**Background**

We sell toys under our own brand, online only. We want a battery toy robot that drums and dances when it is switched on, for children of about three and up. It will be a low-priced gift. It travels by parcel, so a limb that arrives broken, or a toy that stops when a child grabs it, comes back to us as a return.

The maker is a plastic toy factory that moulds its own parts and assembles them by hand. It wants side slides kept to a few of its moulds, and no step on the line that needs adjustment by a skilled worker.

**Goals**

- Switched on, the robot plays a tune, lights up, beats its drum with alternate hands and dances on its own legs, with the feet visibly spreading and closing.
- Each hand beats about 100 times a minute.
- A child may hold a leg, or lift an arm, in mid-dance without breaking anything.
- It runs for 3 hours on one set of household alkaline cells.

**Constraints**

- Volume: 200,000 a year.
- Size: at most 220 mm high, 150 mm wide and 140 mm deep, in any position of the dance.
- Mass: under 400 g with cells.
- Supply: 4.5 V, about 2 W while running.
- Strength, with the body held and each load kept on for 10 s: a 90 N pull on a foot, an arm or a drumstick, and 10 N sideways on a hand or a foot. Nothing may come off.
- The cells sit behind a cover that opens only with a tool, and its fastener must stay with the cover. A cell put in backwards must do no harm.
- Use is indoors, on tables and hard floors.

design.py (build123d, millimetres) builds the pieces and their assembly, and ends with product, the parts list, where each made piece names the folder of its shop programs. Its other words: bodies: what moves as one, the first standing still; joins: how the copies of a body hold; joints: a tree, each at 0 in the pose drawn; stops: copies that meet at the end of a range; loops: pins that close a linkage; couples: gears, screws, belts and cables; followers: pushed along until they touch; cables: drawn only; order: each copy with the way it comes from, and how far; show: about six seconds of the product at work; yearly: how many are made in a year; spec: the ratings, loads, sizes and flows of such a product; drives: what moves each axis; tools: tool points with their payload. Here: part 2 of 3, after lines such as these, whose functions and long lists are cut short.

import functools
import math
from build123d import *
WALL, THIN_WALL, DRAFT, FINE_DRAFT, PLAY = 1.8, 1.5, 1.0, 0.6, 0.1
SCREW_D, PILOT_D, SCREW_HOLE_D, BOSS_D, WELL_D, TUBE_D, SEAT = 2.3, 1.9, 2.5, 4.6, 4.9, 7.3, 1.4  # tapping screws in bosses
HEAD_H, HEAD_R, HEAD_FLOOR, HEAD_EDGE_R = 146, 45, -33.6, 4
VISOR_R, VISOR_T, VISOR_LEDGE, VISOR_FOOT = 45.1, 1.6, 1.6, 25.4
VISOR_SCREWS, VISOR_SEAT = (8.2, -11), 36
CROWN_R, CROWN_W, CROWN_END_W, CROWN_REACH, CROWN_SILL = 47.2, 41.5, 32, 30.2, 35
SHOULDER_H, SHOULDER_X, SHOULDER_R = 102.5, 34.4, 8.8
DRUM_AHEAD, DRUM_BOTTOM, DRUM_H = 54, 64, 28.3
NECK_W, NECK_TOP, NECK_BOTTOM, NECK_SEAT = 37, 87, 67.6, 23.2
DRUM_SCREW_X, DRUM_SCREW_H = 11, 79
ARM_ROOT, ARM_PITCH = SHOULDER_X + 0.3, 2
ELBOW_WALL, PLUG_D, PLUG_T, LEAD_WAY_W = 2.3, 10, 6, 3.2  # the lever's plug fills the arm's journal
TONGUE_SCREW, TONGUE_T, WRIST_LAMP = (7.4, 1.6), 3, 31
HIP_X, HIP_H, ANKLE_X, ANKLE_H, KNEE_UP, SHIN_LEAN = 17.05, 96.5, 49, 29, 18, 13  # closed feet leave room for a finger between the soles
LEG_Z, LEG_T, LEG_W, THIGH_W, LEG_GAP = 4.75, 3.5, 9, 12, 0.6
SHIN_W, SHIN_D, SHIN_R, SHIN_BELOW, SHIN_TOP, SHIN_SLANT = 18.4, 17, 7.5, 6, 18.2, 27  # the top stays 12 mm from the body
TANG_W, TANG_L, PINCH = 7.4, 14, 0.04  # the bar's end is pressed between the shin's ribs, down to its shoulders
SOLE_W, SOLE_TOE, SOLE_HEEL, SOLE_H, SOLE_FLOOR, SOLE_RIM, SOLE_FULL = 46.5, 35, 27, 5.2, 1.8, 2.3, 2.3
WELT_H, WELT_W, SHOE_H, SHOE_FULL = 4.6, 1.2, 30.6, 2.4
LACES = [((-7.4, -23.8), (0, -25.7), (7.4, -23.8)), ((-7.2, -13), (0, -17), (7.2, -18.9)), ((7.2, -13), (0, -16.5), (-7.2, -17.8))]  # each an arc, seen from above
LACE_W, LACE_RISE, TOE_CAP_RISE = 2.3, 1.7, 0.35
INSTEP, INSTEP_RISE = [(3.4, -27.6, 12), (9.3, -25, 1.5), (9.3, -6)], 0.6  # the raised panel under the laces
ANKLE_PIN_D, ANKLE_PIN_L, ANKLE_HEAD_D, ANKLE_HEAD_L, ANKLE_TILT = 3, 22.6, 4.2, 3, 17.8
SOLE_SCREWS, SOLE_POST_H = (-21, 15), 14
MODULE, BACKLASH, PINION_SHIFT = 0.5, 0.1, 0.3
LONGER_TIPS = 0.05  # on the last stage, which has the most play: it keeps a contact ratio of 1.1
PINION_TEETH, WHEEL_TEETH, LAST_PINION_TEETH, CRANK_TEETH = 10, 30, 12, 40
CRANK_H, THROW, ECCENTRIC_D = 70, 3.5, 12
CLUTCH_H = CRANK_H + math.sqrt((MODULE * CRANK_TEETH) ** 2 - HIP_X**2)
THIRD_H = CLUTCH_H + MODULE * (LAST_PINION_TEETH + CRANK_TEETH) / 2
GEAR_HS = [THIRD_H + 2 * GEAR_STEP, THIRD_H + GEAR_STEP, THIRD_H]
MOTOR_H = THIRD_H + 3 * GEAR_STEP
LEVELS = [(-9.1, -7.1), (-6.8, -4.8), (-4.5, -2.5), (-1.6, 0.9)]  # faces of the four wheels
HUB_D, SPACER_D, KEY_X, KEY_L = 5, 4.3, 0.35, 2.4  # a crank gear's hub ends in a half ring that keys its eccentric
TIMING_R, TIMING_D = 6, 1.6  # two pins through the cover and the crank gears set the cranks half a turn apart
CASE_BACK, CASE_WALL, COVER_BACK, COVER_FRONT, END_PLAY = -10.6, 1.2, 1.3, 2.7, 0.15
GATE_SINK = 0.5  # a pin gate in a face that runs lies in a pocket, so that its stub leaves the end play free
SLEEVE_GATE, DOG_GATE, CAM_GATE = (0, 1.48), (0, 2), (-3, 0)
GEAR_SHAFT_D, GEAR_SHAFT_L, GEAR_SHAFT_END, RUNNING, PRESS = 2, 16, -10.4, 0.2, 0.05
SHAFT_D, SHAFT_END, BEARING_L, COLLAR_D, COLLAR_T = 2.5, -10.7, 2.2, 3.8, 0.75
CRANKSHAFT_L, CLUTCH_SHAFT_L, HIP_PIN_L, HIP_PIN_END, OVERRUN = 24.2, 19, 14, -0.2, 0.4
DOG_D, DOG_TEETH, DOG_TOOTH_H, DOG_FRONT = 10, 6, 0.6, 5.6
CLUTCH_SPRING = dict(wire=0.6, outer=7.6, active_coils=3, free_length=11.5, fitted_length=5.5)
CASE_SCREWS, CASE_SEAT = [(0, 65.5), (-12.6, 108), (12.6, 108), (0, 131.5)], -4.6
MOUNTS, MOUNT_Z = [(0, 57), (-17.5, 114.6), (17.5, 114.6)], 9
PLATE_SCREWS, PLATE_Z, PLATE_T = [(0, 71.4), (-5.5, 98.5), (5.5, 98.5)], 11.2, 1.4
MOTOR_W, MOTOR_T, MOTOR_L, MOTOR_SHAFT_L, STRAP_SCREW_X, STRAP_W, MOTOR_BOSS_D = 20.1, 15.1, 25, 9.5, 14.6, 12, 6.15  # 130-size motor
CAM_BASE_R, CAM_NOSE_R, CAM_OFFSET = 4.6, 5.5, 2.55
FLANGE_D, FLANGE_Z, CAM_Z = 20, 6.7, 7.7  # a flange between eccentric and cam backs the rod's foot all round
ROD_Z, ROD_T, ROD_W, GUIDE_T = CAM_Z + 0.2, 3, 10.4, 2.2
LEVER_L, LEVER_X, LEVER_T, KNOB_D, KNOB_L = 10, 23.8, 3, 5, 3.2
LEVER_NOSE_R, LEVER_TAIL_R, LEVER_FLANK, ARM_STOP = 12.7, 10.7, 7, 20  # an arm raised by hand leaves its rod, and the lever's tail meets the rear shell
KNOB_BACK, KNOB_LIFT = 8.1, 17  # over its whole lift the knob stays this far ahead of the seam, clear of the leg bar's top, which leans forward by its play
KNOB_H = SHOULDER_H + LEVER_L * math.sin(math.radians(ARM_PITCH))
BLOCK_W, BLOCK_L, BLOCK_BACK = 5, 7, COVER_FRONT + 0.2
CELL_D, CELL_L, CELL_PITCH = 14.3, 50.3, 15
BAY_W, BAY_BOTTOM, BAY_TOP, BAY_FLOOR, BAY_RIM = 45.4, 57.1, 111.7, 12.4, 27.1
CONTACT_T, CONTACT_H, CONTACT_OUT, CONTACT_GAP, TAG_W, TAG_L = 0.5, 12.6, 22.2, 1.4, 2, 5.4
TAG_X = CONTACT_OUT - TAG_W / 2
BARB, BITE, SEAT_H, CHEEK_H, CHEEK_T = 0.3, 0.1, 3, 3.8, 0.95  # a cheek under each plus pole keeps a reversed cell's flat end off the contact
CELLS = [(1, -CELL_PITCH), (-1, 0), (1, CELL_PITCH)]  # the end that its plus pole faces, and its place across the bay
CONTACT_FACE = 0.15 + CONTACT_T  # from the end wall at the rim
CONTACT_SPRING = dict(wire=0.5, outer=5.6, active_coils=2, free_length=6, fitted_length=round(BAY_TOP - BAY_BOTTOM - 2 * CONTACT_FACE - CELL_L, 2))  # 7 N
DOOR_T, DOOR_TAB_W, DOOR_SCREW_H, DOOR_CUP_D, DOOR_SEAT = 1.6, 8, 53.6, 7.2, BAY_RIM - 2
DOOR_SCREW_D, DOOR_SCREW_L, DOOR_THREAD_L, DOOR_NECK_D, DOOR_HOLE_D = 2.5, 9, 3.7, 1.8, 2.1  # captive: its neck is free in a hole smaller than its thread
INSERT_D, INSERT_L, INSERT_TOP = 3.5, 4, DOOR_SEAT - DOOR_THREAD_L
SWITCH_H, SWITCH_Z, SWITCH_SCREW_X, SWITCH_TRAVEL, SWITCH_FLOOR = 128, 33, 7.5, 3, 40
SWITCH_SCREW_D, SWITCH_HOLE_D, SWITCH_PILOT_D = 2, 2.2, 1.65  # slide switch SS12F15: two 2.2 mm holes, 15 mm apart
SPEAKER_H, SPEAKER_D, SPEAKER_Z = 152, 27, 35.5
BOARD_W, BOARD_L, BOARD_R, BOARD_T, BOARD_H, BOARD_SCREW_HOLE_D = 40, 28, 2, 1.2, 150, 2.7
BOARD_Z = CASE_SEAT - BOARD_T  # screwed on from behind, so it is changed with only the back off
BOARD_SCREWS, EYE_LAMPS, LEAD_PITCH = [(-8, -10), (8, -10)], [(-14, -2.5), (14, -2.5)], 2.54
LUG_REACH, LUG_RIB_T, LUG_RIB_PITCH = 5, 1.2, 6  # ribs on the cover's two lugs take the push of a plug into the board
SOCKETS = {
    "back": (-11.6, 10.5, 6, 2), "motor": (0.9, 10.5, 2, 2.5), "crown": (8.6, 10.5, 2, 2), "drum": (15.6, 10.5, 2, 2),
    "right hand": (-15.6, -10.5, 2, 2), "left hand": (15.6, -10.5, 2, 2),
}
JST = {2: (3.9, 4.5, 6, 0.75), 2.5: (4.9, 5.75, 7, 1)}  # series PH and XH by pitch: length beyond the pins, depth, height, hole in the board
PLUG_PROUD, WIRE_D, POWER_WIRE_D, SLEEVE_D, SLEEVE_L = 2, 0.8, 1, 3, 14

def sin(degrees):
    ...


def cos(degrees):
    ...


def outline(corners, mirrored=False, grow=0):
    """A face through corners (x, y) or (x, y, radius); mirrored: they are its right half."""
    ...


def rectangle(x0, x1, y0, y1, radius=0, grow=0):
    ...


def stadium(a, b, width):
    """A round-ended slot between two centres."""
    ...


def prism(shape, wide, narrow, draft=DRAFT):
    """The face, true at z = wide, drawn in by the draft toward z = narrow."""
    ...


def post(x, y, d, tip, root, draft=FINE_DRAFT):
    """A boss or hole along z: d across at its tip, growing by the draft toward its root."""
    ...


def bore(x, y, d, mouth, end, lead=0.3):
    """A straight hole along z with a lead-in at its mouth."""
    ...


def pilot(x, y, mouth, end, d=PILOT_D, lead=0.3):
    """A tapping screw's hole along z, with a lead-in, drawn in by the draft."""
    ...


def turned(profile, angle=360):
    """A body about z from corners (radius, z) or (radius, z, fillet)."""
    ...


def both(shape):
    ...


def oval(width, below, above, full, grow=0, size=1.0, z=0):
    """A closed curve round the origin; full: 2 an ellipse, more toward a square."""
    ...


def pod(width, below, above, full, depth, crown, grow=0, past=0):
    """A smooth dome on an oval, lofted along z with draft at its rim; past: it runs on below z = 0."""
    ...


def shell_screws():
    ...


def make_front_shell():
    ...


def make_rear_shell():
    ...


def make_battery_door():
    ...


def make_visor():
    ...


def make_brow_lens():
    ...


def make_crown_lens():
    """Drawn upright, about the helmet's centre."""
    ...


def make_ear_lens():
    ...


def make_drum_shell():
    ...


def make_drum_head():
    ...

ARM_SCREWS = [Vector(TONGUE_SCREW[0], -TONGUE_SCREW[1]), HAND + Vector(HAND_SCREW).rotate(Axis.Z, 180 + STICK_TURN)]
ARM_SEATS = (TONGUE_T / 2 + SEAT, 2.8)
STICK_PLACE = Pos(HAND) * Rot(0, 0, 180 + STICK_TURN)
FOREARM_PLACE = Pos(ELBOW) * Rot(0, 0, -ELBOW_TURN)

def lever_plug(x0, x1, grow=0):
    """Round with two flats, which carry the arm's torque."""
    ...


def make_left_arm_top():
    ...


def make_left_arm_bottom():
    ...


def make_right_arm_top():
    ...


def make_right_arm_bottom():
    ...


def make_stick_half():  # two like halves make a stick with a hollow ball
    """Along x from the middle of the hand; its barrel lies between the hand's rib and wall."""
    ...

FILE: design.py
def make_shoulder_lever():
    """Along x on the shoulder axis, its nose toward -y; both arms take the same piece. Its rim is the arm's inner journal, and its knob lies on the push rod."""
    screw, apex = (ARM_ROOT + TONGUE_SCREW[0], -TONGUE_SCREW[1]), LEVER_FLANK / cos(ARM_STOP)
    with BuildPart() as lever:
        with BuildSketch(Plane.YZ.offset(LEVER_X)):
            Circle(LEVER_NOSE_R)
            add(rectangle(0, 15, -15, 15), mode=Mode.SUBTRACT)
            Circle(LEVER_TAIL_R)
            add(outline([(0, apex), (-LEVER_FLANK / sin(ARM_STOP), 0), (0, -apex), (LEVER_FLANK / sin(ARM_STOP), 0)]), mode=Mode.INTERSECT)
        extrude(amount=LEVER_T)
        add(lever_plug(LEVER_X + 1, ARM_ROOT + ELBOW_WALL))
        # The knob, with two flats behind
        with BuildSketch(Plane.YZ.offset(LEVER_X)):
            with Locations((-LEVER_L, 0)):
                Circle(KNOB_D / 2)
            heel, flat = Vector(-KNOB_BACK / cos(KNOB_LIFT), 0), Vector(-sin(KNOB_LIFT), cos(KNOB_LIFT)) * 3 * KNOB_D
            add(outline([(heel.X, 0), (heel.X + flat.X, flat.Y), (heel.X + flat.X, -flat.Y)]), mode=Mode.INTERSECT)
        extrude(amount=-KNOB_L)
        fillet(lever.faces().sort_by(Axis.X)[0].edges(), 0.5)
        # Whichever groove lies on top grips the sleeve of the hand lamp's leads
        add([prism(rectangle(LEVER_X - 1, ARM_ROOT + 4, -LEAD_WAY_W / 2, LEAD_WAY_W / 2), side * 8, side * TONGUE_T / 2, 1.5) for side in (1, -1)], mode=Mode.SUBTRACT)
        with BuildSketch():
            add(stadium((ARM_ROOT, 0), screw, 8))
            with Locations(screw):
                Circle(BOSS_D / 2 + PLAY, mode=Mode.SUBTRACT)
        extrude(amount=TONGUE_T / 2, both=True)
    return lever.part


# ---------------------------------------------------------------- legs and shoes

LEG_EYE = Vector(HIP_X + THROW, CRANK_H)
HIP = Vector(HIP_X, HIP_H)
LEG_SWING = math.degrees(math.atan2(THROW, HIP_H - CRANK_H))
ANKLE_PIN_END = LEG_Z - SHIN_D / 2 - PLAY - ANKLE_HEAD_L


def make_leg_bar():
    """The left bar about its eye, as it stands with the feet apart; turned over, it is the right one."""
    up, shin = (HIP - LEG_EYE).normalized(), Vector(-sin(SHIN_LEAN), cos(SHIN_LEAN))
    ankle = Vector(ANKLE_X, ANKLE_H) - LEG_EYE
    knee, reach = ankle + shin * KNEE_UP, HIP_H - CRANK_H
    slot_half, across = THROW + BLOCK_L / 2 + OVERRUN, knee.normalized().rotate(Axis.Z, 90) / 2
    along_slot = Pos(up * reach) * Rot(0, 0, LEG_SWING)
    with BuildPart() as bar:
        with BuildSketch():
            Circle(ECCENTRIC_D / 2 + 2.7)
            add(along_slot * rectangle(-6, 5, -reach, slot_half + 2.2, 3))  # the inner rail is thicker, as it takes a pull on the foot
            thigh = [across * THIGH_W, knee + across * (LEG_W - 0.4), knee - across * (LEG_W - 0.4), across * -THIGH_W]
            along_shin = Pos(ankle) * Rot(0, 0, SHIN_LEAN)
            add([outline([(p.X, p.Y) for p in thigh]), along_shin * rectangle(-LEG_W / 2, LEG_W / 2, TANG_L, KNEE_UP), stadium(knee, ankle, TANG_W)])
            with Locations(knee):
                Circle(LEG_W / 2)
            Circle((ECCENTRIC_D + 0.3) / 2, mode=Mode.SUBTRACT)
            add(along_slot * rectangle(-BLOCK_W / 2 - 0.125, BLOCK_W / 2 + 0.125, -slot_half, slot_half, 0.4), mode=Mode.SUBTRACT)
            with Locations(ankle):
                Circle((ANKLE_PIN_D - PRESS) / 2, mode=Mode.SUBTRACT)
        extrude(amount=LEG_T / 2, both=True)
        # Lead-ins at eye, slot and ankle hole, and on the tang's tip
        chamfer([edge for face in bar.faces().filter_by(Plane.XY) for wire in face.inner_wires() for edge in wire.edges()], 0.3)
        tip = [(-TANG_W / 2 - 0.5, LEG_T / 2 - 0.6), (-TANG_W / 2 + 1.9, LEG_T / 2 + 0.2), (-TANG_W / 2 - 0.5, LEG_T / 2 + 0.2)]
        add([along_shin * Plane.YZ.location * prism(outline([(y, side * z) for y, z in tip]), -5, 5, 0) for side in (1, -1)], mode=Mode.SUBTRACT)
    return bar.part


def shin_body(inset=0):
    """Along z from the ankle pin; its outer side, +x, curves in toward the slanted top."""
    rows = [(-SHIN_BELOW - inset, -0.16, -0.2), (4, 0, 0), (14, 0.16, 0.35), (23, 0.3, 1.5), (32, 0.45, 4.3)]  # z; how far the sides and the outer side draw in
    sections = []
    for z, side, outer in rows:
        x0, x1, y, r0, r1 = side - SHIN_W / 2, SHIN_W / 2 - outer, SHIN_D / 2 - side, SHIN_R - side, SHIN_R - outer / 2.5
        sections.append(Pos(0, 0, z) * outline([(x0, -y, r0), (x1, -y, r1), (x1, y, r1), (x0, y, r0)], grow=-inset).outer_wire())
    top = Plane((0, 0, SHIN_TOP - inset / cos(SHIN_SLANT)), z_dir=(-sin(SHIN_SLANT), 0, cos(SHIN_SLANT)))
    return Solid.make_loft(sections).split(top, keep=Keep.BOTTOM)


def shin_slot():
    """Open to the top; the ribs' ends in its floor carry the bar's shoulders."""
    return prism(rectangle(-LEG_W / 2 - 0.4, LEG_W / 2 + 0.4, -LEG_T / 2 - 0.35, LEG_T / 2 + 0.35, 0.5), 32, TANG_L, FINE_DRAFT)


def make_shin():
    lean = (30 - TANG_L) * sin(FINE_DRAFT)
    with BuildPart() as hollow:
        add(shin_body(THIN_WALL))
        # Six ribs grip the bar's tang, tightest at its shoulders
        faces = [rectangle(x - 0.88, x + 0.88, side * (LEG_T / 2 - PINCH - lean), side * 10) for x in (2.6, -2.6) for side in (1, -1)]
        edges = [rectangle(side * (TANG_W / 2 - PINCH - lean), side * 10, -0.88, 0.88) for side in (1, -1)]
        add([prism(rib, 30, 1 - SHIN_BELOW, FINE_DRAFT) for rib in faces + edges], mode=Mode.SUBTRACT)
        add(shin_slot())
    with BuildPart() as shin:
        add(shin_body())
        add(hollow.part, mode=Mode.SUBTRACT)
        with BuildSketch(Plane.XZ):
            Circle((ANKLE_PIN_D + PLAY) / 2)
        extrude(amount=SHIN_D, both=True, mode=Mode.SUBTRACT)
    return shin.part


def sole_outline(grow=0, z=0):
    return oval(SOLE_W, SOLE_TOE, SOLE_HEEL, SOLE_FULL, grow, z=z)


def shoe_dome(grow=0, past=0):
    inset = SOLE_RIM + PLAY + WELT_W
    return Pos(0, 0, WELT_H) * pod(SOLE_W - 2 * inset, SOLE_TOE - inset, SOLE_HEEL - inset, SOLE_FULL, SHOE_H, SHOE_FULL, grow, past)


def shoe_opening():
    """Its ends stop the shin at the ankle's full tilt."""
    return prism(rectangle(-10.65, 10.65, -SHIN_D / 2 - 0.45, SHIN_D / 2 + 0.45, 6), ANKLE_H - 8, 42, FINE_DRAFT)


def ankle_hole(end):
    """The pin's head runs in the heel's lug; its tip finds the other lug by a lead-in."""
    head, shank, lug = (ANKLE_HEAD_D + RUNNING) / 2, (ANKLE_PIN_D + RUNNING) / 2, SHIN_D / 2 + 0.3
    return Plane.XZ * Pos(0, ANKLE_H) * turned([(0, -end), (head, -end), (head, lug - 0.1), (shank, lug + 0.5), (shank, lug + 2.8), (0, lug + 2.8)])


def lace(points):
    with BuildSketch() as strip:
        SlotArc(Edge.make_three_point_arc(*points), LACE_W + 0.3)
    return strip.face()


def make_shoe():
    """About the floor under the ankle; both feet take the same one."""
    with BuildPart() as hollow:
        add(shoe_dome(-THIN_WALL, WELT_H - SOLE_FLOOR + 1))
        lugs = [prism(rectangle(-4.4, 4.4, side * 8, side * (SHIN_D / 2 + 2.3)), 38, ANKLE_H - 4, FINE_DRAFT) for side in (1, -1)]
        add([*lugs, *[post(0, y, BOSS_D, SOLE_POST_H, 36) for y in SOLE_SCREWS]], mode=Mode.SUBTRACT)
    with BuildPart() as shoe:
        add(shoe_dome(past=0.4))
        add(Solid.extrude(Face(sole_outline(-SOLE_RIM - PLAY, SOLE_FLOOR)), (0, 0, WELT_H - SOLE_FLOOR)))  # welt
        add(shoe_dome(TOE_CAP_RISE, 0.8) & prism(outline([(6, -28.1, 10), (17.5, -21.5, 1), (21, -40)], True), 3, 36))
        add(shoe_dome(INSTEP_RISE) & prism(outline(INSTEP, True), 16, 40, FINE_DRAFT))
        raised = shoe_dome(LACE_RISE)
        add([raised & prism(lace(points), 18, 40, FINE_DRAFT) for points in LACES])
        add(hollow.part, mode=Mode.SUBTRACT)
        add([shoe_opening(), ankle_hole(20), *[pilot(0, y, SOLE_POST_H, SOLE_POST_H + 9.5) for y in SOLE_SCREWS]], mode=Mode.SUBTRACT)
    return shoe.part


def make_sole():
    bead = [(0, -1.5), (0.5, -0.7), (1.4, -0.2), (SOLE_H / 2, 0), (SOLE_H - 1.4, -0.2), (SOLE_H - 0.5, -0.7), (SOLE_H, -1.4)]
    with BuildPart() as sole:
        add(Solid.make_loft([sole_outline(grow, z) for z, grow in bead]))
        add(Solid.make_loft([sole_outline(-SOLE_RIM, SOLE_FLOOR), sole_outline(0.1 - SOLE_RIM, SOLE_H + 0.5)]), mode=Mode.SUBTRACT)
        # Screw wells that carry the shoe's bosses
        add([post(0, y, TUBE_D - 0.3, SOLE_POST_H, 1) for y in SOLE_SCREWS])
        add([post(0, y, WELL_D - 0.3, SOLE_POST_H - SEAT, -1) for y in SOLE_SCREWS], mode=Mode.SUBTRACT)
        add([post(0, y, SCREW_HOLE_D, 0, SOLE_POST_H + 1, 0) for y in SOLE_SCREWS], mode=Mode.SUBTRACT)
    return sole.part


# ---------------------------------------------------------------- gearbox and links

CASE_FLOOR = CASE_BACK + CASE_WALL
HUB_BACK, HUB_FRONT = CASE_FLOOR + END_PLAY, COVER_BACK - END_PLAY
DOG_BACK = LEVELS[3][1]
SPRING_SEAT = DOG_BACK - 1.5 - CLUTCH_SPRING["fitted_length"]  # the front face of the centre and crank gears
BEARING_TOP = CASE_BACK + BEARING_L
COLLAR_FRONT = BEARING_TOP + END_PLAY + COLLAR_T
ECCENTRIC_BACK, ECCENTRIC_FRONT = COVER_FRONT + 0.2, PLATE_Z - 0.25


def teeth(count, shift=0.0, first=-90, longer=0):
    """An involute spur gear's face at 20 degrees, with a tooth at the angle `first`."""
    pitch_r = MODULE * count / 2
    base, root, tip = pitch_r * cos(20), pitch_r - MODULE * (1.25 - shift), pitch_r + MODULE * (1 + shift - 0.12 * (shift > 0)) + longer
    involute = lambda r: math.degrees(math.sqrt((r / base) ** 2 - 1) - math.acos(base / r))
    half = lambda r: math.degrees((MODULE * (math.pi / 2 + 2 * shift * sin(20) / cos(20)) - BACKLASH / 2) / (2 * pitch_r)) + involute(pitch_r) - involute(max(r, base))
    foot, edges = max(base, root), []
    for k in range(count):
        at = lambda r, side, k=k: Vector(r, 0).rotate(Axis.Z, first + k * 360 / count + side * half(r))
        for side in (-1, 1):
            edges.append(Edge.make_three_point_arc(at(foot, side), at((foot + tip) / 2, side), at(tip, side)))
            if foot > root:
                edges.append(Edge.make_line(at(root, side), at(foot, side)))
        edges += [Edge.make_line(at(tip, -1), at(tip, 1)), Edge.make_line(at(root, 1), at(root, -1, k + 1))]
    return Face(Wire(edges))


def wheel(count, shift, back, front, first=-90, longer=0):
    return prism(teeth(count, shift, first, longer), back, front, 0)


def dish(inner_r, outer_r, face, floor):
    """A ring-shaped recess that thins a wheel's web."""
    return turned([(inner_r, face), (outer_r, face), (outer_r - 0.1, floor), (inner_r + 0.1, floor)])


def shaft_hole(d, back, front):
    return turned([
        (0, back - 1), (d / 2 + 0.25, back - 1), (d / 2 + 0.25, back), (d / 2, back + 0.3), (d / 2, front - 0.3), (d / 2 + 0.25, front),
        (d / 2 + 0.25, front + 1), (0, front + 1),
    ])


def gate_pocket(at, face, d=1.4):
    return post(*at, d, face - GATE_SINK, face + 1, 5)


def make_motor_pinion():
    back, front = LEVELS[0][0], -2.4
    with BuildPart() as pinion:
        add(wheel(PINION_TEETH, PINION_SHIFT, back, front))
        add(bore(0, 0, GEAR_SHAFT_D - PRESS, front, COVER_FRONT - MOTOR_SHAFT_L), mode=Mode.SUBTRACT)  # blind: the shaft's tip is the stop
    return pinion.part


def compound_gear(stage):
    """A wheel and the next stage's pinion on a sleeve that spans the case."""
    (back, front), pinion_end = LEVELS[stage], LEVELS[stage + 1][1] + 0.1
    with BuildPart() as gear:
        add(wheel(WHEEL_TEETH, -PINION_SHIFT, back, front, 90 + 180 / WHEEL_TEETH))
        add(wheel(LAST_PINION_TEETH if stage == 2 else PINION_TEETH, PINION_SHIFT, front, pinion_end, longer=LONGER_TIPS * (stage == 2)))
        add([post(0, 0, 3.75, HUB_BACK, back + 0.5), post(0, 0, 3.75, HUB_FRONT, pinion_end - 0.5)])
        add([post(0, 0, GEAR_SHAFT_D + 0.15, HUB_BACK - 1, HUB_FRONT + 1, 0), gate_pocket(SLEEVE_GATE, HUB_FRONT)], mode=Mode.SUBTRACT)
    return gear.part


def make_first_gear():
    return compound_gear(0)


def make_second_gear():
    return compound_gear(1)


def make_third_gear():
    return compound_gear(2)


def dog_ridges(grow=0):
    """Radial ridges with 45 degree flanks, which ride out of their grooves under overload."""
    h = DOG_TOOTH_H + grow
    ridge = Plane.YZ * prism(
        outline([(-h - 0.45, DOG_BACK + 0.2), (h + 0.45, DOG_BACK + 0.2), (0.25, DOG_BACK - h), (-0.25, DOG_BACK - h)]), 3 - 5 * grow,
        DOG_D / 2 - 0.4 + 5 * grow, 0,
    )
    return [ridge.rotate(Axis.Z, k * 360 / DOG_TEETH) for k in range(DOG_TEETH)]


def make_clutch_gear():
    back, front = LEVELS[3]
    with BuildPart() as gear:
        add(wheel(CRANK_TEETH, -PINION_SHIFT, back, front, 90 + 180 / CRANK_TEETH, LONGER_TIPS))
        add(dish(3.05, 8, back, front - 1.5), mode=Mode.SUBTRACT)
        add(post(0, 0, 6.05, back - 1.2, back + 0.5))
        add([*dog_ridges(0.02), shaft_hole(SPACER_D + RUNNING, back - 1.2, front)], mode=Mode.SUBTRACT)
    return gear.part


def make_clutch_dog():
    with BuildPart() as dog:
        add(turned([(0, DOG_BACK), (DOG_D / 2, DOG_BACK), (DOG_D / 2, DOG_BACK + 1.6), (2.6, DOG_BACK + 1.6, 0.5), (2.55, DOG_FRONT), (0, DOG_FRONT)]))
        add(dog_ridges())
        add([shaft_hole(SHAFT_D - PRESS, DOG_BACK, DOG_FRONT), gate_pocket(DOG_GATE, DOG_FRONT)], mode=Mode.SUBTRACT)
    return dog.part


def coil(spring):
    with BuildPart() as tube:
        with BuildSketch():
            Circle(spring["outer"] / 2)
            Circle(spring["outer"] / 2 - spring["wire"], mode=Mode.SUBTRACT)
        extrude(amount=spring["fitted_length"])
    return tube.part


def make_clutch_spring():
    return coil(CLUTCH_SPRING)


def dished_wheel(first):
    """Hollow behind, where the case's bearing boss and the shaft's collar stand in it."""
    back = LEVELS[0][0]
    return wheel(CRANK_TEETH, 0, back, SPRING_SEAT, first) - post(0, 0, 16, COLLAR_FRONT, back - 1, 3)


def make_centre_gear():
    """Pressed against the shaft's collar. Its long hub bears the clutch gear and stops the dog, which sets the spring's length."""
    with BuildPart() as gear:
        add(dished_wheel(-90))
        add([post(0, 0, SPACER_D, DOG_BACK, SPRING_SEAT - 0.5), post(0, 0, 6, SPRING_SEAT + 1, SPRING_SEAT - 0.5)])
        add(shaft_hole(SHAFT_D - PRESS, COLLAR_FRONT, DOG_BACK), mode=Mode.SUBTRACT)
    return gear.part


def make_crank_gear():
    """Key and timing hole point along the throw. Its teeth stand half a pitch round, so that the same piece meshes on both sides."""
    key_end = ECCENTRIC_BACK + KEY_L
    with BuildPart() as gear:
        add(dished_wheel(-90 + 180 / CRANK_TEETH))
        add(post(0, 0, HUB_D - 0.05, key_end, SPRING_SEAT - 0.5))
        step = [(-4, ECCENTRIC_BACK), (KEY_X, ECCENTRIC_BACK), (KEY_X, key_end - 0.4), (KEY_X + 0.8, key_end + 0.4), (-4, key_end + 0.4)]
        add(Plane.XZ * prism(outline(step), -4, 4, 0), mode=Mode.SUBTRACT)
        add([shaft_hole(SHAFT_D - PRESS, COLLAR_FRONT, key_end), post(TIMING_R, 0, TIMING_D, COLLAR_FRONT - 0.5, SPRING_SEAT + 0.5, 0)], mode=Mode.SUBTRACT)
    return gear.part


def pin(d, length):
    with BuildPart() as rod:
        Cylinder(d / 2, length, align=(Align.CENTER, Align.CENTER, Align.MIN))
        chamfer(rod.edges().filter_by(GeomType.CIRCLE), d / 10)
    return rod.part


def shaft_profile(length):
    r, point, front = SHAFT_D / 2, SHAFT_D / 10, COLLAR_FRONT - SHAFT_END
    collar = [(r, front - COLLAR_T), (COLLAR_D / 2, front - COLLAR_T), (COLLAR_D / 2, front), (r, front)]
    return [(0, 0), (r - point, 0), (r, point), *collar, (r, length - point), (r - point, length), (0, length)]


def ankle_pin_profile():
    r, head = ANKLE_PIN_D / 2, ANKLE_HEAD_D / 2
    return [(0, 0), (head - 0.3, 0), (head, 0.3), (head, ANKLE_HEAD_L), (r, ANKLE_HEAD_L), (r, ANKLE_PIN_L - 0.8), (r - 0.45, ANKLE_PIN_L), (0, ANKLE_PIN_L)]


def headed(profile):
    with BuildPart() as rod:
        with BuildSketch(Plane.XZ):
            add(outline(profile))
        revolve(axis=Axis.Z)
    return rod.part


def make_crankshaft():
    """Knurled under its gear and its eccentric; the gear is pressed against its collar."""
    return headed(shaft_profile(CRANKSHAFT_L))


def make_clutch_shaft():
    """Knurled under the centre gear and the dog."""
    return headed(shaft_profile(CLUTCH_SHAFT_L))


def make_ankle_pin():
    """Knurled where the leg bar grips it, and pressed in until its head meets the shin."""
    return headed(ankle_pin_profile())


def make_eccentric():
    """The leg's eccentric and, ahead of a flange, the cam that lifts the arm on the same side."""
    back, front, r = ECCENTRIC_BACK, ECCENTRIC_FRONT, ECCENTRIC_D / 2
    with BuildPart() as eccentric:
        add(Pos(THROW, 0) * turned([(0, back), (r - 0.4, back), (r - 0.02, back + 0.4), (r + 0.02, FLANGE_Z), (0, FLANGE_Z)]))
        add(post(0, 0, FLANGE_D, FLANGE_Z, CAM_Z, 0))
        with BuildSketch(Plane.XY.offset(CAM_Z)):
            lean = math.degrees(math.asin((CAM_NOSE_R - CAM_BASE_R) / CAM_OFFSET))
            flank = [Vector(x - r * sin(lean), r * cos(lean)) for x, r in ((0, CAM_BASE_R), (CAM_OFFSET, CAM_NOSE_R))]
            with BuildLine():
                RadiusArc((-CAM_BASE_R, 0), flank[0], CAM_BASE_R)
                Line(*flank)
                RadiusArc(flank[1], (CAM_OFFSET + CAM_NOSE_R, 0), CAM_NOSE_R)
                mirror(about=Plane.XZ)
            make_face()
        extrude(amount=front - CAM_Z)
        for x, r, mouth, floor in ((THROW, ECCENTRIC_D / 2 - 1.3, back, FLANGE_Z - 0.6), (CAM_OFFSET, CAM_NOSE_R - 1.3, front, CAM_Z + 0.4)):
            with BuildSketch(Plane.XY.offset(mouth)) as pocket:
                with Locations((x, 0)):
                    Circle(r)
                Circle(2.5, mode=Mode.SUBTRACT)
                fillet(pocket.vertices().filter_by(lambda v: abs(v.Y) > 1), 0.6)
            extrude(amount=floor - mouth, mode=Mode.SUBTRACT)
        add(prism(rectangle(KEY_X - 0.03, 3, -2.9, 2.9), back - 1, FLANGE_Z - 0.6, 0), mode=Mode.SUBTRACT)  # takes the crank gear's key
        add([shaft_hole(SHAFT_D - PRESS, back, front), gate_pocket(CAM_GATE, front, 1.6)], mode=Mode.SUBTRACT)
    return eccentric.part


def make_hip_block():
    """Swivels on the hip pin while the leg bar's slot slides over it; its front backs the push rod."""
    half = (CAM_Z - BLOCK_BACK) / 2
    with BuildPart() as block:
        with BuildSketch():
            RectangleRounded(BLOCK_W, BLOCK_L, 0.5)
        extrude(amount=half, both=True)
        chamfer(block.faces().filter_by(Plane.XY).edges(), 0.3)
        add(shaft_hole(SHAFT_D + 0.15, -half, half), mode=Mode.SUBTRACT)
    return block.part


ROD_DROP, ROD_RISE = CAM_NOSE_R - CAM_BASE_R, CAM_OFFSET


def make_left_push_rod():
    """About the crank's axis. Its foot rides on the cam, its slot on the hip pin, and the lever's knob lies on its shoulder."""
    foot, hip, shelf, w = CAM_NOSE_R, HIP_H - CRANK_H, KNOB_H - CRANK_H - KNOB_D / 2, ROD_W / 2
    x0, x1 = LEVER_X - KNOB_L - HIP_X - 0.5, LEVER_X - HIP_X - 0.4
    with BuildPart() as rod:
        with BuildSketch(Plane.XY.offset(ROD_Z)):
            add(outline([(-w, foot, 0.5), (w, foot, 0.5), (w, shelf - 11, 3), (x1, shelf - 5, 3), (x1, shelf), (x0, shelf), (x0, hip + 5.5, 1), (-w, hip + 5.5, 3)]))
            add(stadium((0, hip - ROD_RISE - OVERRUN), (0, hip + ROD_DROP + OVERRUN), SHAFT_D + RUNNING), mode=Mode.SUBTRACT)
        extrude(amount=ROD_T)
        chamfer(rod.faces().sort_by(Axis.Z)[0].edges(), 0.3)
    return rod.part


def make_right_push_rod():
    with BuildPart() as rod:
        add(make_left_push_rod())
        mirror(about=Plane.YZ, mode=Mode.REPLACE)
    return rod.part


def gear_room(grow=0):
    """The outline round all wheels."""
    big, small = MODULE * CRANK_TEETH / 2 + 1.15 + grow, MODULE * WHEEL_TEETH / 2 + 1 + grow
    with BuildSketch() as plan:
        with Locations((HIP_X, CRANK_H), (-HIP_X, CRANK_H), (0, CLUTCH_H)):
            Circle(big)
        add(stadium((0, THIRD_H - 6), (0, MOTOR_H - 4.3), 2 * small))
        fillet(plan.vertices().filter_by(lambda v: 1 < abs(v.X) < HIP_X and v.Y < THIRD_H), 2.4 - grow)
    return plan.face()


def shaft_places():
    return [(HIP_X, CRANK_H), (-HIP_X, CRANK_H), (0, CLUTCH_H)]


def make_gear_case():
    with BuildPart() as case:
        add(prism(gear_room(CASE_WALL), COVER_BACK, CASE_BACK, FINE_DRAFT))
        add([post(x, y, TUBE_D, CASE_BACK, COVER_BACK) for x, y in CASE_SCREWS])
        add(prism(gear_room(), COVER_BACK, CASE_FLOOR, FINE_DRAFT), mode=Mode.SUBTRACT)
        add([post(x, y, WELL_D - 0.2, CASE_SEAT - SEAT, CASE_BACK - 1) for x, y in CASE_SCREWS], mode=Mode.SUBTRACT)
        add([post(x, y, BOSS_D + 0.15, CASE_SEAT, COVER_BACK + 1) for x, y in CASE_SCREWS], mode=Mode.SUBTRACT)
        holes = [(x, y, SCREW_HOLE_D) for x, y in CASE_SCREWS]
        add([post(x, y, d, CASE_BACK - 1, 0, 0) for x, y, d in holes], mode=Mode.SUBTRACT)
        add([post(x, y, HUB_D + 0.4, BEARING_TOP, CASE_FLOOR - 0.5) for x, y in shaft_places()])
        add([bore(x, y, SHAFT_D + RUNNING, BEARING_TOP, CASE_BACK - 1, 0.2) for x, y in shaft_places()], mode=Mode.SUBTRACT)
        add([bore(0, y, GEAR_SHAFT_D + PLAY, CASE_FLOOR, CASE_BACK - 1, 0.25) for y in GEAR_HS], mode=Mode.SUBTRACT)
        add(post(0, GEAR_HS[0], 4, CASE_BACK - 1, CASE_BACK, 0))  # shuts in the top shaft; the battery bay backs the other two
    return case.part


def motor_outline(grow=0):
    """The 130 motor's can, round with two flats."""
    with BuildSketch() as can:
        Circle(MOTOR_W / 2 + grow)
        Rectangle(MOTOR_W + 10, MOTOR_T + 2 * grow, mode=Mode.INTERSECT)
    return can.face()


def make_gear_cover():
    """Closes the case and carries motor, hip pins, retaining plate and board."""
    posts = [*[(x, y, PLATE_Z) for x, y in PLATE_SCREWS], *[(x, MOTOR_H, COVER_FRONT + 6) for x in (STRAP_SCREW_X, -STRAP_SCREW_X)]]
    rear_posts = [*CASE_SCREWS, *[(x, BOARD_H + y) for x, y in BOARD_SCREWS]]
    lug_x, lug_h = BOARD_SCREWS[1][0], BOARD_H + BOARD_SCREWS[1][1]
    top = lug_h + LUG_REACH
    with BuildPart() as cover:
        with BuildSketch(Plane.XY.offset(COVER_BACK)):
            add(gear_room(CASE_WALL))
            add(outline([(4.5, 52.8, 3.5), (7, 64, 2), (HIP_X + 4.5, 72, 2), (HIP_X + 4.5, 118.6, 3), (HIP_X + 1, 127, 3), (11.8, 133, 3), (11.8, top, 3)], True))
            add(rectangle(-4, 4, lug_h - 3.5, top + 5, 2), mode=Mode.SUBTRACT)
        extrude(amount=COVER_FRONT - COVER_BACK)
        add([post(x, y, BOSS_D, z, COVER_BACK + 0.5) for x, y, z in posts])
        add([post(x, y, TUBE_D - 0.2, MOUNT_Z, COVER_BACK + 0.5) for x, y in MOUNTS])
        add([post(x, y, BOSS_D, CASE_SEAT, COVER_FRONT - 0.5) for x, y in rear_posts])
        add([post(x, HIP_H, 5.2, HIP_PIN_END - 1.2, COVER_FRONT - 0.5) for x in (HIP_X, -HIP_X)])
        add([post(0, y, 4.4, GEAR_SHAFT_END + GEAR_SHAFT_L + 1.1, COVER_BACK + 0.5) for y in GEAR_HS])
        add(post(0, CLUTCH_H, DOG_D + 3.6, DOG_FRONT + END_PLAY + 1.3, COVER_BACK + 0.5))  # hood over the clutch
        add(post(0, CLUTCH_H, HUB_D + 0.4, SHAFT_END + CLUTCH_SHAFT_L, DOG_FRONT + 1))
        add(Pos(0, MOTOR_H) * prism(motor_outline(1.4), COVER_FRONT, COVER_FRONT + 6, FINE_DRAFT))  # cradle
        ribs = [(lug_x + side * LUG_RIB_PITCH / 2, MOTOR_H + 2, top - 3, COVER_FRONT + 5.8) for side in (1, -1)] + [(lug_x, lug_h + 1.6, top - 0.5, CASE_SEAT)]
        add([s for x, y0, y1, z in ribs for s in both(prism(rectangle(x - LUG_RIB_T / 2, x + LUG_RIB_T / 2, y0, y1), COVER_BACK + 0.5, z, FINE_DRAFT))])
        with BuildPart(mode=Mode.SUBTRACT):
            add(Pos(0, MOTOR_H) * prism(motor_outline(0.18), COVER_FRONT + 7, COVER_FRONT, FINE_DRAFT))
            add([post(0, MOTOR_H, MOTOR_BOSS_D + PLAY, 0, 4, 0), post(0, CLUTCH_H, DOG_D + 1, DOG_FRONT + END_PLAY, 0)])
            add([pilot(x, y, z, COVER_BACK + 0.9) for x, y, z in posts])
            add([pilot(x, y, CASE_SEAT, COVER_FRONT + 0.05) for x, y in rear_posts])
            add([post(x, y, WELL_D - 0.2, MOUNT_Z - SEAT, 0) + post(x, y, SCREW_HOLE_D, 0, MOUNT_Z + 1, 0) for x, y in MOUNTS])
            add([bore(x, HIP_H, SHAFT_D - PRESS, COVER_FRONT, HIP_PIN_END) for x in (HIP_X, -HIP_X)])
            add([post(0, y, GEAR_SHAFT_D - PRESS, 0, GEAR_SHAFT_END + GEAR_SHAFT_L, 0) + post(0, y, GEAR_SHAFT_D - PRESS, COVER_FRONT + 0.1, 0, 8) for y in GEAR_HS])
            add(bore(0, CLUTCH_H, SHAFT_D + RUNNING, DOG_FRONT + END_PLAY, PLATE_Z, 0.25))
            add([*both(bore(HIP_X, CRANK_H, HUB_D + RUNNING, COVER_BACK, 8)), *both(post(HIP_X + TIMING_R, CRANK_H, TIMING_D, 0, 4, 0))])
    return cover.part


def make_motor_strap():
    """A bridge over the motor's tail, about the motor's axis."""
    foot, top, leg = COVER_FRONT + 6, COVER_FRONT + MOTOR_L, MOTOR_W / 2 + 0.3
    with BuildPart() as strap:
        add(prism(rectangle(-leg - 1.75, leg + 1.75, -STRAP_W / 2 - 0.3, STRAP_W / 2 + 0.3, 0.8), foot, top + 1.4))
        add(prism(stadium((-STRAP_SCREW_X, 0), (STRAP_SCREW_X, 0), 5.6), foot, foot + SEAT, 0))
        add(prism(rectangle(-leg - 0.15, leg + 0.15, -10, 10), foot - 1, top, FINE_DRAFT), mode=Mode.SUBTRACT)
        add([post(0, 0, 10.3, top - 1, top + 2, 0), *[post(x, 0, SCREW_HOLE_D, foot - 1, foot + 2, 0) for x in (STRAP_SCREW_X, -STRAP_SCREW_X)]], mode=Mode.SUBTRACT)
    return strap.part


def make_retaining_plate():
    """Keeps legs and rods on their pins, guides the rods and bears the crankshafts' ends."""
    with BuildPart() as plate:
        with BuildSketch(Plane.XY.offset(PLATE_Z)):
            edge = HIP_X + ROD_W / 2 + GUIDE_T + 0.4
            add(outline([(edge, CRANK_H - 4.5, 4), (edge, 88, 2), (HIP_X + 3.1, 93, 2), (HIP_X + 3.1, HIP_H + 5.5, 3)], True))
            add(rectangle(-8, 8, 78, 92, 3), mode=Mode.SUBTRACT)
        extrude(amount=PLATE_T)
        guides = [rectangle(HIP_X + side * (ROD_W / 2 + 0.15), HIP_X + side * (ROD_W / 2 + 0.15 + GUIDE_T), 80, 86.5, 0.5) for side in (1, -1)]
        add([s for g in guides for s in both(prism(g, PLATE_Z, ROD_Z + 0.3, 0))])
        add(both(post(HIP_X, CRANK_H, HUB_D + 0.4, SHAFT_END + CRANKSHAFT_L, PLATE_Z + 0.5)))
        # Blind bosses shut in the hip pins
        pin_end = HIP_PIN_END + HIP_PIN_L + 0.2
        add(both(post(HIP_X, HIP_H, 5, pin_end + 1.2, PLATE_Z + 0.5)))
        add(both(bore(HIP_X, HIP_H, SHAFT_D + PLAY, PLATE_Z, pin_end, 0.25)), mode=Mode.SUBTRACT)
        holes = [*[(x, y, SCREW_HOLE_D) for x, y in PLATE_SCREWS], *[(x, CRANK_H, SHAFT_D + RUNNING) for x in (HIP_X, -HIP_X)]]
        add([bore(x, y, d, PLATE_Z, PLATE_Z + 3, 0.25) for x, y, d in holes], mode=Mode.SUBTRACT)
    return plate.part


# ---------------------------------------------------------------- electrics


def barbs(edge, way):
    """Two teeth up a contact's edge, which bite into its seat."""
    return [(edge, 0), (edge + way * BARB, 1.2), (edge, 1.2), (edge + way * BARB, 2.4), (edge, 2.4)]


def bridge_contact_outline():
    x0 = (CONTACT_GAP - CELL_PITCH) / 2
    return [*barbs(CONTACT_OUT, 1), (CONTACT_OUT, CONTACT_H, 1), (x0, CONTACT_H, 1), *barbs(x0, -1)[::-1]]


def make_bridge_contact():
    """Flat, x across the bay and y up from its floor; it joins two cells."""
    with BuildPart() as contact:
        with BuildSketch():
            add(outline(bridge_contact_outline()))
        extrude(amount=CONTACT_T)
    return contact.part


def end_contact_outline():
    x0, x1 = -CONTACT_OUT, -CELL_PITCH / 2 - CONTACT_GAP / 2
    return [(x0, -TAG_L, 0.5), (-TAG_X + TAG_W / 2, -TAG_L, 0.5), (-TAG_X + TAG_W / 2, 0, 0.3), *barbs(x1, 1), (x1, CONTACT_H, 1), (x0, CONTACT_H, 1), *barbs(x0, -1)[::-1]]

def make_end_contact():
    """Its tag passes through the bay's floor and takes the lead."""
    with BuildPart() as contact:
        with BuildSketch():
            add(outline(end_contact_outline()))
        extrude(amount=CONTACT_T)
    return contact.part


def make_contact_spring():
    return coil(CONTACT_SPRING)


def make_switch_cap():
    """About the switch's knob."""
    with BuildPart() as cap:
        with BuildSketch(Plane.XY.offset(SWITCH_FLOOR - 3)):
            RectangleRounded(6.4, 7.4, 0.8)
        extrude(amount=1.2)
        add(prism(rectangle(-2.6, 2.6, -2.35, 2.35, 0.9), SWITCH_FLOOR - 2, SWITCH_FLOOR + 2.6, FINE_DRAFT))
        add([prism(rectangle(x - 0.45, x + 0.45, -1.8, 1.8), SWITCH_FLOOR + 2.6, SWITCH_FLOOR + 3, 10) for x in (-1.6, 0, 1.6)])  # grip ribs
        add(prism(rectangle(-1.48, 1.48, -1.48, 1.48), SWITCH_FLOOR - 3, SWITCH_FLOOR, 0), mode=Mode.SUBTRACT)
    return cap.part


def make_board():
    with BuildPart() as board:
        with BuildSketch():
            RectangleRounded(BOARD_W, BOARD_L, BOARD_R)
            with Locations(*BOARD_SCREWS):
                Circle(BOARD_SCREW_HOLE_D / 2, mode=Mode.SUBTRACT)
            with Locations(*[(x + side * LEAD_PITCH / 2, y) for x, y in EYE_LAMPS for side in (1, -1)]):
                Circle(0.45, mode=Mode.SUBTRACT)
            for x, y, ways, pitch in SOCKETS.values():
                with Locations((x, y)), GridLocations(pitch, 1, ways, 1):
                    Circle(JST[pitch][3] / 2, mode=Mode.SUBTRACT)
        extrude(amount=BOARD_T)
    return board.part


# ---------------------------------------------------------------- bought parts


def make_screw(length, d=SCREW_D):
    with BuildPart() as screw:
        head = [(0.95 * d, 0), (0.95 * d, 0.48 * d), (0.64 * d, 0.83 * d), (0, 0.83 * d)]
        add(turned([(0, -length), (d / 10, -length), (d / 2, 0.8 * d - length), (d / 2, 0), *head]))
        add([prism(rectangle(-a, a, -b, b), 0.83 * d, 0.35 * d, 10) for a, b in ((d / 2, 0.3), (0.3, d / 2))], mode=Mode.SUBTRACT)
    return screw.part


def make_door_screw():
    """A machine screw whose shank is necked between head and thread."""
    r, neck, start = DOOR_SCREW_D / 2, DOOR_NECK_D / 2, DOOR_THREAD_L - DOOR_SCREW_L
    with BuildPart() as screw:
        add(make_screw(DOOR_SCREW_L, DOOR_SCREW_D))
        split(bisect_by=Plane.XY)
        add(turned([(0, -DOOR_SCREW_L), (r - 0.3, -DOOR_SCREW_L), (r, 0.3 - DOOR_SCREW_L), (r, start), (neck, start), (neck, 0), (0, 0)]))
    return screw.part


def make_insert():
    with BuildPart() as insert:
        with BuildSketch():
            Circle(INSERT_D / 2)
            Circle(DOOR_SCREW_D / 2, mode=Mode.SUBTRACT)
        extrude(amount=-INSERT_L)
    return insert.part


def socket_outline(ways, pitch, grow=0):
    """About the middle of the pins, which stand off its centre."""
    beyond, depth, *_ = JST[pitch]
    half = ((ways - 1) * pitch + beyond) / 2
    return rectangle(-half, half, -depth / 2 - 0.55, depth / 2 - 0.55, grow=grow)


def plug_key(pitch, half_width, top):
    edge = JST[pitch][1] / 2 - 0.55
    return prism(rectangle(-half_width, half_width, edge - 1, edge), 2, top, 0)


def make_socket(ways, pitch):
    """A shrouded header standing on z = 0, with a slot for the plug's key."""
    height = JST[pitch][2]
    with BuildPart() as socket:
        add(prism(socket_outline(ways, pitch), 0, height, 0))
        add([prism(socket_outline(ways, pitch, -0.5), 1.5, height, 0), plug_key(pitch, 0.6, height)], mode=Mode.SUBTRACT)
        with BuildSketch():
            with GridLocations(pitch, 1, ways, 1):
                Circle(JST[pitch][3] / 2 - 0.05)
        extrude(amount=-3.4)
    return socket.part


def make_plug(ways, pitch):
    """As it sits in its socket."""
    height = JST[pitch][2]
    with BuildPart() as plug:
        add([prism(socket_outline(ways, pitch, -0.48), 1.5, height + PLUG_PROUD, 0), plug_key(pitch, 0.5, height + 1)])
        add(prism(socket_outline(ways, pitch), height + PLUG_PROUD - 1, height + PLUG_PROUD, 0))
    return plug.part


def make_cell():
    r = CELL_D / 2
    with BuildPart() as cell:
        add(turned([(0, 0), (r - 0.4, 0), (r, 0.5), (r, CELL_L - 1.7), (r - 0.4, CELL_L - 1.2), (2.55, CELL_L - 1.2), (2.55, CELL_L), (0, CELL_L)]))
    return cell.part


def make_motor():
    """Front face at z = 0, shaft along +z, two solder tags on the tail."""
    with BuildPart() as motor:
        add(prism(motor_outline(), -MOTOR_L, 0, 0))
        add([post(0, 0, 10, -MOTOR_L - 2, -1, 0), post(0, 0, MOTOR_BOSS_D, 1.6, -1, 0)])
        add([prism(rectangle(x - 0.75, x + 0.75, MOTOR_T / 2 - 1, MOTOR_T / 2 + 1.8), -MOTOR_L + 2, -MOTOR_L + 2.3, 0) for x in (4, -4)])
        add(post(0, 0, GEAR_SHAFT_D + 0.06, -MOTOR_L - 1, 2, 0), mode=Mode.SUBTRACT)
    return motor.part


def make_motor_shaft():
    with BuildPart() as shaft:
        add(Pos(0, 0, -MOTOR_L - 0.9) * pin(GEAR_SHAFT_D, MOTOR_L + 0.9 + MOTOR_SHAFT_L))
    return shaft.part


def make_lamp(d):
    """A leaded LED with its flange on z = 0."""
    top = {5: 8.6, 3: 5.2}[d]
    with BuildPart() as lamp:
        add(turned([(0, 0), (d / 2 + 0.4, 0), (d / 2 + 0.4, 1), (d / 2, 1), (d / 2, top, d / 2 - 0.1), (0, top)]))
        add([prism(rectangle(x - 0.25, x + 0.25, -0.25, 0.25), -4, 0, 0) for x in (LEAD_PITCH / 2, -LEAD_PITCH / 2)])
    return lamp.part


def make_sleeve():
    """Holds a hand lamp's leads in the shoulder lever's groove."""
    with BuildPart() as sleeve:
        with BuildSketch(Plane.YZ):
            Circle(SLEEVE_D / 2)
            Circle(SLEEVE_D / 2 - 0.3, mode=Mode.SUBTRACT)
        extrude(amount=SLEEVE_L / 2, both=True)
    return sleeve.part


def make_speaker():
    """Its rim at z = 0, magnet and two solder tags behind."""
    r = SPEAKER_D / 2
    with BuildPart() as speaker:
        add(turned([(0, -1.4), (4, -2), (r - 1.6, -0.6), (r - 1.6, 0), (r, 0), (r, -2.2), (r - 2, -2.6), (7, -4), (7, -7), (0, -7)]))
        add([prism(rectangle(x - 1, x + 1, -11.4, -8.6), -4.2, -2, 0) for x in (2.5, -2.5)])
    return speaker.part


def make_switch():
    """Slide switch SS12F15: its mounting plate's face at z = 0."""
    with BuildPart() as switch:
        with BuildSketch():
            Rectangle(19.5, 5.7)
            with Locations((SWITCH_SCREW_X, 0), (-SWITCH_SCREW_X, 0)):
                Circle(SWITCH_HOLE_D / 2, mode=Mode.SUBTRACT)
        extrude(amount=-0.5)
        add(prism(rectangle(-5.1, 5.1, -2.85, 2.85), -5.5, 0, 0))
        add([prism(rectangle(x - 0.25, x + 0.25, -0.8, 0.8), -8.5, -5, 0) for x in (-3, 0, 3)])
        add(prism(rectangle(-1.5 - SWITCH_TRAVEL / 2, 1.5 + SWITCH_TRAVEL / 2, -1.55, 1.55), -3, 0, 0), mode=Mode.SUBTRACT)
        add(prism(rectangle(-4.2, 4.2, -2.25, 2.25), -3, -0.9, 0), mode=Mode.SUBTRACT)
    return switch.part


def make_switch_slider():
    with BuildPart() as slider:
        add(prism(rectangle(-1.5, 1.5, -1.5, 1.5), -1, SWITCH_FLOOR - SWITCH_Z, 0))
        add(prism(rectangle(-2.5, 2.5, -2.2, 2.2), -2.95, -0.95, 0))
    return slider.part


# ---------------------------------------------------------------- places

FRONT = Plane.XZ.location  # stands a piece up that was drawn on its back
REAR = Plane((0, 0, 0), x_dir=(-1, 0, 0), z_dir=(0, 1, 0)).location
SIDES = {"left": 1, "right": -1}
TURNED = {1: Rot(0, 0, 0), -1: Rot(0, 0, 180)}


def ahead(x, height, z=0, over=False):
    """A place in the front shell's coordinates; over: its z points backward."""
    return FRONT * Pos(x, height, z) * Rot(0, 180 * over, 0)


def behind(x, height, z=0, over=False):
    return REAR * Pos(x, height, z) * Rot(0, 180 * over, 0)


def shoulder(side, root=ARM_ROOT):
    return Pos(side * root, 0, SHOULDER_H) * Rot(-ARM_PITCH, 0, 0)


def in_arm(side, place):
    """A place in the left arm, or its like in the right one."""
    return shoulder(side) * Rot(0, 90 - 90 * side, 0) * place


def in_shoe(side):
    return Pos(side * ANKLE_X, -LEG_Z, 0)


def in_bay(end, x=0, along=0):
    """A place on the top (1) or bottom (-1) end wall's contacts: y up from the bay's floor, z toward the cells."""
    middle = (BAY_TOP + BAY_BOTTOM) / 2
    return REAR * Pos(0, middle) * TURNED[end] * Pos(x, BAY_TOP - middle - CONTACT_FACE + CONTACT_T - along, BAY_FLOOR) * Rot(90, 0, 0)


def on_board(socket):
    x, y, *_ = SOCKETS[socket]
    return BOARD * Pos(x, y) * Rot(0, 180, 0) * TURNED[1 if y > 0 else -1]


LAMP_SOCKETS = ["crown", "drum", "left hand", "right hand"]
DRUM = Pos(0, -DRUM_AHEAD, DRUM_BOTTOM)
HEAD = Pos(0, 0, HEAD_H)
BOARD = ahead(0, BOARD_H, BOARD_Z)
MOTOR = ahead(0, MOTOR_H, COVER_FRONT, True)
SWITCH = behind(0, SWITCH_H, SWITCH_Z)
SPEAKER = behind(0, SPEAKER_H, SPEAKER_Z)
SWITCH_ON = Pos(SWITCH_TRAVEL / 2, 0, 0)
CROWN_LAMP = HEAD * Pos(0, 0, CROWN_R - VISOR_T - 8.5)
DRUM_LAMP = ahead(0, DRUM_SCREW_H, NECK_SEAT - 5)
HAND_LAMP = FOREARM_PLACE * Pos(WRIST_LAMP - 1.75, 0, 0) * Rot(0, 90, 0) * Rot(0, 0, 90)
SLEEVE_UP = (TONGUE_T + SLEEVE_D) / 2
CELL_UP = Pos(0, CELL_D / 2, CONTACT_T)

if __name__ == "__main__":
    ear_lens, stick_half, lever = make_ear_lens(), make_stick_half(), make_shoulder_lever()
    leg_bar, shin, shoe, sole = make_leg_bar(), make_shin(), make_shoe(), make_sole()
    crank_gear, crankshaft, eccentric, hip_block = make_crank_gear(), make_crankshaft(), make_eccentric(), make_hip_block()
    gear_shaft, hip_pin, ankle_pin = pin(GEAR_SHAFT_D, GEAR_SHAFT_L), pin(SHAFT_D, HIP_PIN_L), make_ankle_pin()
    lamp_socket, lamp_plug = make_socket(*SOCKETS["crown"][2:]), make_plug(*SOCKETS["crown"][2:])
    bridge, end_contact, contact_spring, cell = make_bridge_contact(), make_end_contact(), make_contact_spring(), make_cell()
    screw, short_screw, switch_screw = make_screw(8), make_screw(6), make_screw(6, SWITCH_SCREW_D)
    lamp, small_lamp, sleeve = make_lamp(5), make_lamp(3), make_sleeve()
    sides = list(SIDES.values())
    assembly = Compound(children=[
        FRONT * make_front_shell(),  # Front shell-1
        REAR * make_rear_shell(),  # Rear shell-1
        FRONT * make_visor(),  # Visor-1
        FRONT * make_brow_lens(),  # Brow lens-1
        HEAD * make_crown_lens(),  # Crown lens-1
        *[place * ear_lens for place in (FRONT, REAR)],  # Ear lens
        DRUM * make_drum_shell(),  # Drum shell-1
        DRUM * make_drum_head(),  # Drum head-1
        REAR * make_battery_door(),  # Battery door-1
        shoulder(1) * make_left_arm_top(),  # Left arm top-1
        shoulder(1) * make_left_arm_bottom(),  # Left arm bottom-1
        shoulder(-1) * make_right_arm_top(),  # Right arm top-1
        shoulder(-1) * make_right_arm_bottom(),  # Right arm bottom-1
        *[in_arm(s, STICK_PLACE * Rot(turn, 0, 0)) * stick_half for s in sides for turn in (0, 180)],  # Stick half
        *[in_arm(s, Pos(-ARM_ROOT, 0, 0)) * lever for s in sides],  # Shoulder lever
        *[ahead(s * LEG_EYE.X, CRANK_H, LEG_Z, s < 0) * leg_bar for s in sides],  # Leg bar
        *[in_shoe(s) * TURNED[s] * Pos(0, 0, ANKLE_H) * Rot(0, -SHIN_LEAN, 0) * shin for s in sides],  # Shin
        *[in_shoe(s) * shoe for s in sides],  # Shoe
        *[in_shoe(s) * sole for s in sides],  # Sole
        *[ahead(s * ANKLE_X, ANKLE_H, ANKLE_PIN_END) * ankle_pin for s in sides],  # Ankle pin
        FRONT * make_gear_case(),  # Gear case-1
        FRONT * make_gear_cover(),  # Gear cover-1
        MOTOR * make_motor(),  # Motor-1
        MOTOR * make_motor_shaft(),  # Motor shaft-1
        ahead(0, MOTOR_H) * make_motor_strap(),  # Motor strap-1
        ahead(0, MOTOR_H) * make_motor_pinion(),  # Motor pinion-1
        ahead(0, GEAR_HS[0]) * make_first_gear(),  # First gear-1
        ahead(0, GEAR_HS[1]) * make_second_gear(),  # Second gear-1
        ahead(0, GEAR_HS[2]) * make_third_gear(),  # Third gear-1
        *[ahead(0, h, GEAR_SHAFT_END) * gear_shaft for h in GEAR_HS],  # Gear shaft
        ahead(0, CLUTCH_H, SHAFT_END) * make_clutch_shaft(),  # Clutch shaft-1
        ahead(0, CLUTCH_H) * make_clutch_gear(),  # Clutch gear-1
        ahead(0, CLUTCH_H) * make_clutch_dog(),  # Clutch dog-1
        ahead(0, CLUTCH_H, SPRING_SEAT) * make_clutch_spring(),  # Clutch spring-1
        ahead(0, CLUTCH_H) * make_centre_gear(),  # Centre gear-1
        *[ahead(s * HIP_X, CRANK_H) * TURNED[s] * crank_gear for s in sides],  # Crank gear
        *[ahead(s * HIP_X, CRANK_H, SHAFT_END) * crankshaft for s in sides],  # Crankshaft
        *[ahead(s * HIP_X, CRANK_H) * TURNED[s] * eccentric for s in sides],  # Eccentric
        *[ahead(s * HIP_X, HIP_H, HIP_PIN_END) * hip_pin for s in sides],  # Hip pin
        *[ahead(s * HIP_X, HIP_H, (BLOCK_BACK + CAM_Z) / 2) * Rot(0, 0, s * LEG_SWING) * hip_block for s in sides],  # Hip block
        ahead(HIP_X, CRANK_H) * make_left_push_rod(),  # Left push rod-1
        ahead(-HIP_X, CRANK_H) * make_right_push_rod(),  # Right push rod-1
        FRONT * make_retaining_plate(),  # Retaining plate-1
        BOARD * make_board(),  # Board-1
        on_board("back") * make_socket(*SOCKETS["back"][2:]),  # Back socket-1
        on_board("back") * make_plug(*SOCKETS["back"][2:]),  # Back plug-1
        on_board("motor") * make_socket(*SOCKETS["motor"][2:]),  # Motor socket-1
        on_board("motor") * make_plug(*SOCKETS["motor"][2:]),  # Motor plug-1
        *[on_board(name) * lamp_socket for name in LAMP_SOCKETS],  # Lamp socket
        *[on_board(name) * lamp_plug for name in LAMP_SOCKETS],  # Lamp plug
        *[BOARD * Pos(x, y, BOARD_T) * lamp for x, y in EYE_LAMPS],  # Eye lamp
        CROWN_LAMP * lamp,  # Crown lamp-1
        DRUM_LAMP * lamp,  # Drum lamp-1
        *[in_arm(s, HAND_LAMP) * small_lamp for s in sides],  # Hand lamp
        *[shoulder(s, LEVER_X + SLEEVE_L / 2 - 1.5) * Pos(0, 0, SLEEVE_UP) * sleeve for s in sides],  # Lead sleeve
        SPEAKER * make_speaker(),  # Speaker-1
        SWITCH * make_switch(),  # Switch-1
        SWITCH * SWITCH_ON * make_switch_slider(),  # Switch slider-1
        behind(0, SWITCH_H) * SWITCH_ON * make_switch_cap(),  # Switch cap-1
        *[in_bay(end) * bridge for end in (1, -1)],  # Bridge contact
        *[in_bay(end) * end_contact for end in (1, -1)],  # End contact
        *[in_bay(-end, -end * x) * CELL_UP * contact_spring for end, x in CELLS],  # Contact spring
        *[in_bay(-end, -end * x, CONTACT_SPRING["fitted_length"]) * CELL_UP * cell for end, x in CELLS],  # Cell
        *[behind(x, y, SEAT - z) * screw for x, y, z in shell_screws()],  # Shell screw
        *[ahead(x, y, CASE_SEAT - SEAT, True) * screw for x, y in CASE_SCREWS],  # Case screw
        *[ahead(x, y, MOUNT_Z - SEAT, True) * screw for x, y in MOUNTS],  # Mount screw
        *[ahead(x, y, PLATE_Z + PLATE_T) * screw for x, y in PLATE_SCREWS],  # Plate screw
        *[ahead(s * STRAP_SCREW_X, MOTOR_H, COVER_FRONT + 6 + SEAT) * short_screw for s in sides],  # Strap screw
        *[BOARD * Pos(x, y) * Rot(0, 180, 0) * screw for x, y in BOARD_SCREWS],  # Board screw
        *[ahead(0, HEAD_H + y, VISOR_SEAT - SEAT, True) * short_screw for y in VISOR_SCREWS],  # Visor screw
        *[ahead(s * DRUM_SCREW_X, DRUM_SCREW_H, NECK_SEAT - WALL, True) * screw for s in sides],  # Drum screw
        *[SWITCH * Pos(s * SWITCH_SCREW_X, 0, -0.5) * Rot(0, 180, 0) * switch_screw for s in sides],  # Switch screw
        *[shoulder(s) * Pos(s * p.X, p.Y, -z) * Rot(0, 180, 0) * screw for s in sides for p, z in zip(ARM_SCREWS, ARM_SEATS)],  # Arm screw
        *[in_shoe(s) * Pos(0, y, SOLE_POST_H - SEAT) * Rot(0, 180, 0) * screw for s in sides for y in SOLE_SCREWS],  # Sole screw
        behind(0, DOOR_SCREW_H, INSERT_TOP) * make_insert(),  # Door insert-1
        behind(0, DOOR_SCREW_H, DOOR_SEAT + DOOR_T) * make_door_screw(),  # Door screw-1
    ])

WHITE, BLUE, LENS, RED, BLACK, NATURAL = "#f4f2ee plastic", "#1f4f9e plastic", "#14237d plastic", "#d21f1f plastic", "black plastic", "#ece8d8 plastic"
MOULDED = [
    ("ABS", WHITE, ["Front shell", "Rear shell", "Battery door", "Drum shell", "Drum head", "Shin", "Shoe"]),
    ("ABS", WHITE, ["Left arm top", "Left arm bottom", "Right arm top", "Right arm bottom"]),  # thin enough for the hand lamps to glow through
    ("PA6", WHITE, ["Leg bar"]),
    ("ABS", LENS, ["Visor", "Brow lens", "Crown lens", "Ear lens"]),
    ("ABS", BLUE, ["Sole", "Switch cap"]),
    ("PC", RED, ["Stick half"]),
    ("acetal (POM)", BLACK, ["Gear case", "Gear cover", "Motor strap", "Retaining plate"]),
    ("acetal (POM)", NATURAL, ["Motor pinion", "Second gear", "Clutch gear", "Crank gear", "Eccentric", "Hip block", "Shoulder lever"]),
    ("PA6", NATURAL, ["First gear", "Third gear", "Clutch dog", "Centre gear", "Left push rod", "Right push rod"]),
]
OTHERS = [
    ("cold-heading steel C10C", "nickel", ["Crankshaft", "Clutch shaft", "Ankle pin"]),
    ("brass C260", "nickel", ["Bridge contact", "End contact"]),
    ("spring steel", "steel", ["Clutch spring"]),
    ("spring steel", "nickel", ["Contact spring"]),
    ("FR4", "green plastic", ["Board"]),
]
